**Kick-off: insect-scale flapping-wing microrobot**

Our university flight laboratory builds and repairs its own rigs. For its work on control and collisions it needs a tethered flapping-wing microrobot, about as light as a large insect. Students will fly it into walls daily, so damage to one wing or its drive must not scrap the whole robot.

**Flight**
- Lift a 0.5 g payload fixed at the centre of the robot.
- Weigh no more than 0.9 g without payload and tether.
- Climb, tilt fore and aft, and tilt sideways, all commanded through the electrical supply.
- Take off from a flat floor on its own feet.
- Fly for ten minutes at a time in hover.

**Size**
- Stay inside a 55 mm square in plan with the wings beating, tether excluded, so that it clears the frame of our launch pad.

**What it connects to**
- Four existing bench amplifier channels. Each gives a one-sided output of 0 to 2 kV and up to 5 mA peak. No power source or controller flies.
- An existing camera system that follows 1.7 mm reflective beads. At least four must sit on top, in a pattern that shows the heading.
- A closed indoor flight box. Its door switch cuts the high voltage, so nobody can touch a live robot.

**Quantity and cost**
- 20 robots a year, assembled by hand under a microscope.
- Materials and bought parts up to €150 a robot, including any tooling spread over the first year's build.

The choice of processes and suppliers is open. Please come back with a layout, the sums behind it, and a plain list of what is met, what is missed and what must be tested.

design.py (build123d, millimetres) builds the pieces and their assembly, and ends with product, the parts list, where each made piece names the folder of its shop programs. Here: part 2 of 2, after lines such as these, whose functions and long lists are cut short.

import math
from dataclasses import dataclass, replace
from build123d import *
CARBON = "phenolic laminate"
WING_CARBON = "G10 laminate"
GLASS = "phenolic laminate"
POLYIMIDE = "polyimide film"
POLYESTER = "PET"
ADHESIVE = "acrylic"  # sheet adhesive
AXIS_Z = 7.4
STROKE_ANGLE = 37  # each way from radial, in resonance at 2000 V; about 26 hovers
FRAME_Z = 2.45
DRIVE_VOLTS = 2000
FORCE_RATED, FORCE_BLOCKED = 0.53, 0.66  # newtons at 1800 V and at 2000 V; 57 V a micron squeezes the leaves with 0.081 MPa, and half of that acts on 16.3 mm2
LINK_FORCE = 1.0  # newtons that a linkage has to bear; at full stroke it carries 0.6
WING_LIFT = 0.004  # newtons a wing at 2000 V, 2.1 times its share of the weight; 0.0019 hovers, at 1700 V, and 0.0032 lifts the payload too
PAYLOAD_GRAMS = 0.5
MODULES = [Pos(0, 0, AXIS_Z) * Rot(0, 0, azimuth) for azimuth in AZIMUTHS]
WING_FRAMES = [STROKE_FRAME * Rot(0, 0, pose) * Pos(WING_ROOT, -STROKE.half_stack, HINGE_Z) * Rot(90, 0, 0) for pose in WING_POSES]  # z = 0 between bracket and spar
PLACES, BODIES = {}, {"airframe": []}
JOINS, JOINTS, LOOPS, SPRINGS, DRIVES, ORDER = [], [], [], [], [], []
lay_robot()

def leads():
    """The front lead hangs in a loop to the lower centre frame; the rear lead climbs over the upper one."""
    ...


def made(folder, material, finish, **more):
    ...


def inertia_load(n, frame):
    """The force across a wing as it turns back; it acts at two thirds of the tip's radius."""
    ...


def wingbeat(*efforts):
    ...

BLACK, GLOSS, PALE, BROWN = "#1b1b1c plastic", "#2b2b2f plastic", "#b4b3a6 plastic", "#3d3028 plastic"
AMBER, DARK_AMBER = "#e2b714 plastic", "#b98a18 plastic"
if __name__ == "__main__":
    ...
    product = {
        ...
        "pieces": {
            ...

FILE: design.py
            "Live electrode": {"bought": "conductive carbon nanotube ink, for the live pole", "material": "resin", "finish": BLACK, "flexible": True},
            "Return electrode": {"bought": "conductive carbon nanotube ink, for the return pole", "material": "resin", "finish": BLACK, "flexible": True},
            "Contact bead": {"bought": "conductive silver epoxy resin, one drop", "material": "resin", "finish": "#cdbb9c plastic", "grams": 0.0015},
            "Yoke": made("yoke", GLASS, BLACK),
            "Drive connector": made("drive_connector", GLASS, PALE),
            "Guide connector": made("guide_connector", GLASS, PALE),
            "Guide anchor film": made("guide_anchor_film", POLYIMIDE, DARK_AMBER, flexible=True),
            "Guide drive film": made("guide_drive_film", POLYIMIDE, DARK_AMBER, flexible=True),
            "Anchor film": made("anchor_film", POLYIMIDE, DARK_AMBER, flexible=True),
            "Drive film": made("drive_film", POLYIMIDE, DARK_AMBER, flexible=True),
            "Far right anchor film": made("far_right_anchor_film", POLYIMIDE, DARK_AMBER, flexible=True),
            "Far right drive film": made("far_right_drive_film", POLYIMIDE, DARK_AMBER, flexible=True),
            "Far left anchor film": made("far_left_anchor_film", POLYIMIDE, DARK_AMBER, flexible=True),
            "Far left drive film": made("far_left_drive_film", POLYIMIDE, DARK_AMBER, flexible=True),
            "Short plate": made("short_plate", CARBON, BLACK),
            "Middle plate": made("middle_plate", CARBON, BLACK),
            "Anchor plate": made("anchor_plate", CARBON, BLACK),
            "Anchor adhesive": made("anchor_adhesive", ADHESIVE, BROWN),
            "Crank plate": made("crank_plate", CARBON, BLACK),
            "Crank adhesive": made("crank_adhesive", ADHESIVE, BROWN),
            "Coupler plate": made("coupler_plate", CARBON, BLACK),
            "Coupler adhesive": made("coupler_adhesive", ADHESIVE, BROWN),
            "Crank spacer": made("crank_spacer", CARBON, BLACK),
            "Wing bracket": made("wing_bracket", WING_CARBON, BLACK),
            "Wing spar": made("wing_spar", WING_CARBON, BLACK),
            "Spar adhesive": made("spar_adhesive", ADHESIVE, BROWN),
            "Hinge film": made("hinge_film", POLYIMIDE, AMBER, flexible=True),
            "Hinge bar": made("hinge_bar", WING_CARBON, BLACK),
            "Bar adhesive": made("bar_adhesive", ADHESIVE, BROWN),
            "Wing frame": made("wing_frame", WING_CARBON, BLACK),
            "Frame adhesive": made("frame_adhesive", ADHESIVE, BROWN),
            "Membrane": made("membrane", POLYESTER, "clear"),
            "Tether drop": {"bought": "clear epoxy resin, one drop", "material": "resin", "finish": "clear", "grams": 0.0006},
            "Marker pad": made("marker_pad", CARBON, BLACK),
            "Marker": {"bought": "retro-reflective marker bead 1.7 mm", "material": "PS", "finish": "#8f908c plastic", "grams": 0.003},
            "Lower marker": {"bought": "retro-reflective marker bead 1.7 mm, tan", "material": "PS", "finish": "#8a6f48 plastic", "grams": 0.003},
        },
        "bodies": BODIES,
        "joins": JOINS,
        "joints": JOINTS,
        "loops": LOOPS,
        "springs": SPRINGS,
        "drives": DRIVES,
        "tools": [{"on": "Centre frame-1", "at": [0, 0, AXIS_Z + FRAME_Z], "payload_kg": PAYLOAD_GRAMS / 1000}],
        "balances": True,
        # Supply: four bench amplifier channels, each a one-sided sine of 0 to 2 kV at 330 Hz, 5 mA peak; no board or cell flies.
        # Channel n drives actuator n, whose 1.6 nF draw 3.4 mA, through two copper wires with heavy enamel: live to the rear bead, return to the front bead.
        # Each channel has a current limit and a discharge resistor. The beads are bare, so the robot runs only in a closed flight box.
        # Sensing: outside cameras follow the markers. The stop button, the box's door switch and loss of tracking disable all four amplifiers.
        # The tether runs on to the amplifiers, which stand on the bench; it is drawn only as far as the floor
        "cables": list(leads()),
        "order": ORDER,
        "show": [*wingbeat(1, 1, 1, 1) * 3, *wingbeat(1, 0.6, 0.6, 1), *wingbeat(0.6, 1, 1, 0.6), {"move": {f"actuator {n + 1}": 0 for n in range(len(MODULES))}, "seconds": 0.3}],
        "spec": {
            "grams": 0.75,
            "size": [42, 40, None],
            "volts": DRIVE_VOLTS,
            # Degrees, and the N mm that the voltage adds at the end of the stroke; the roll and the flexures, as springs, give the rest of the wing's moment.
            "work": [{"drive": "actuator 1", "by": "motor", "out": "stroke 1", "travel": 2 * STROKE_ANGLE, "newtons": 0.14, "rated": FORCE_RATED}],
            "loads": [
                *({"joint": drive["joint"], "newtons": LINK_FORCE} for drive in DRIVES),
                *({"on": f"Wing frame-{k + 1}", "newtons": WING_LIFT, "way": [0, 0, 1]} for k in range(len(MODULES))),
                *(inertia_load(k + 1, m * frame) for k, (m, frame) in enumerate(zip(MODULES, WING_FRAMES))),
            ],
        },
    }
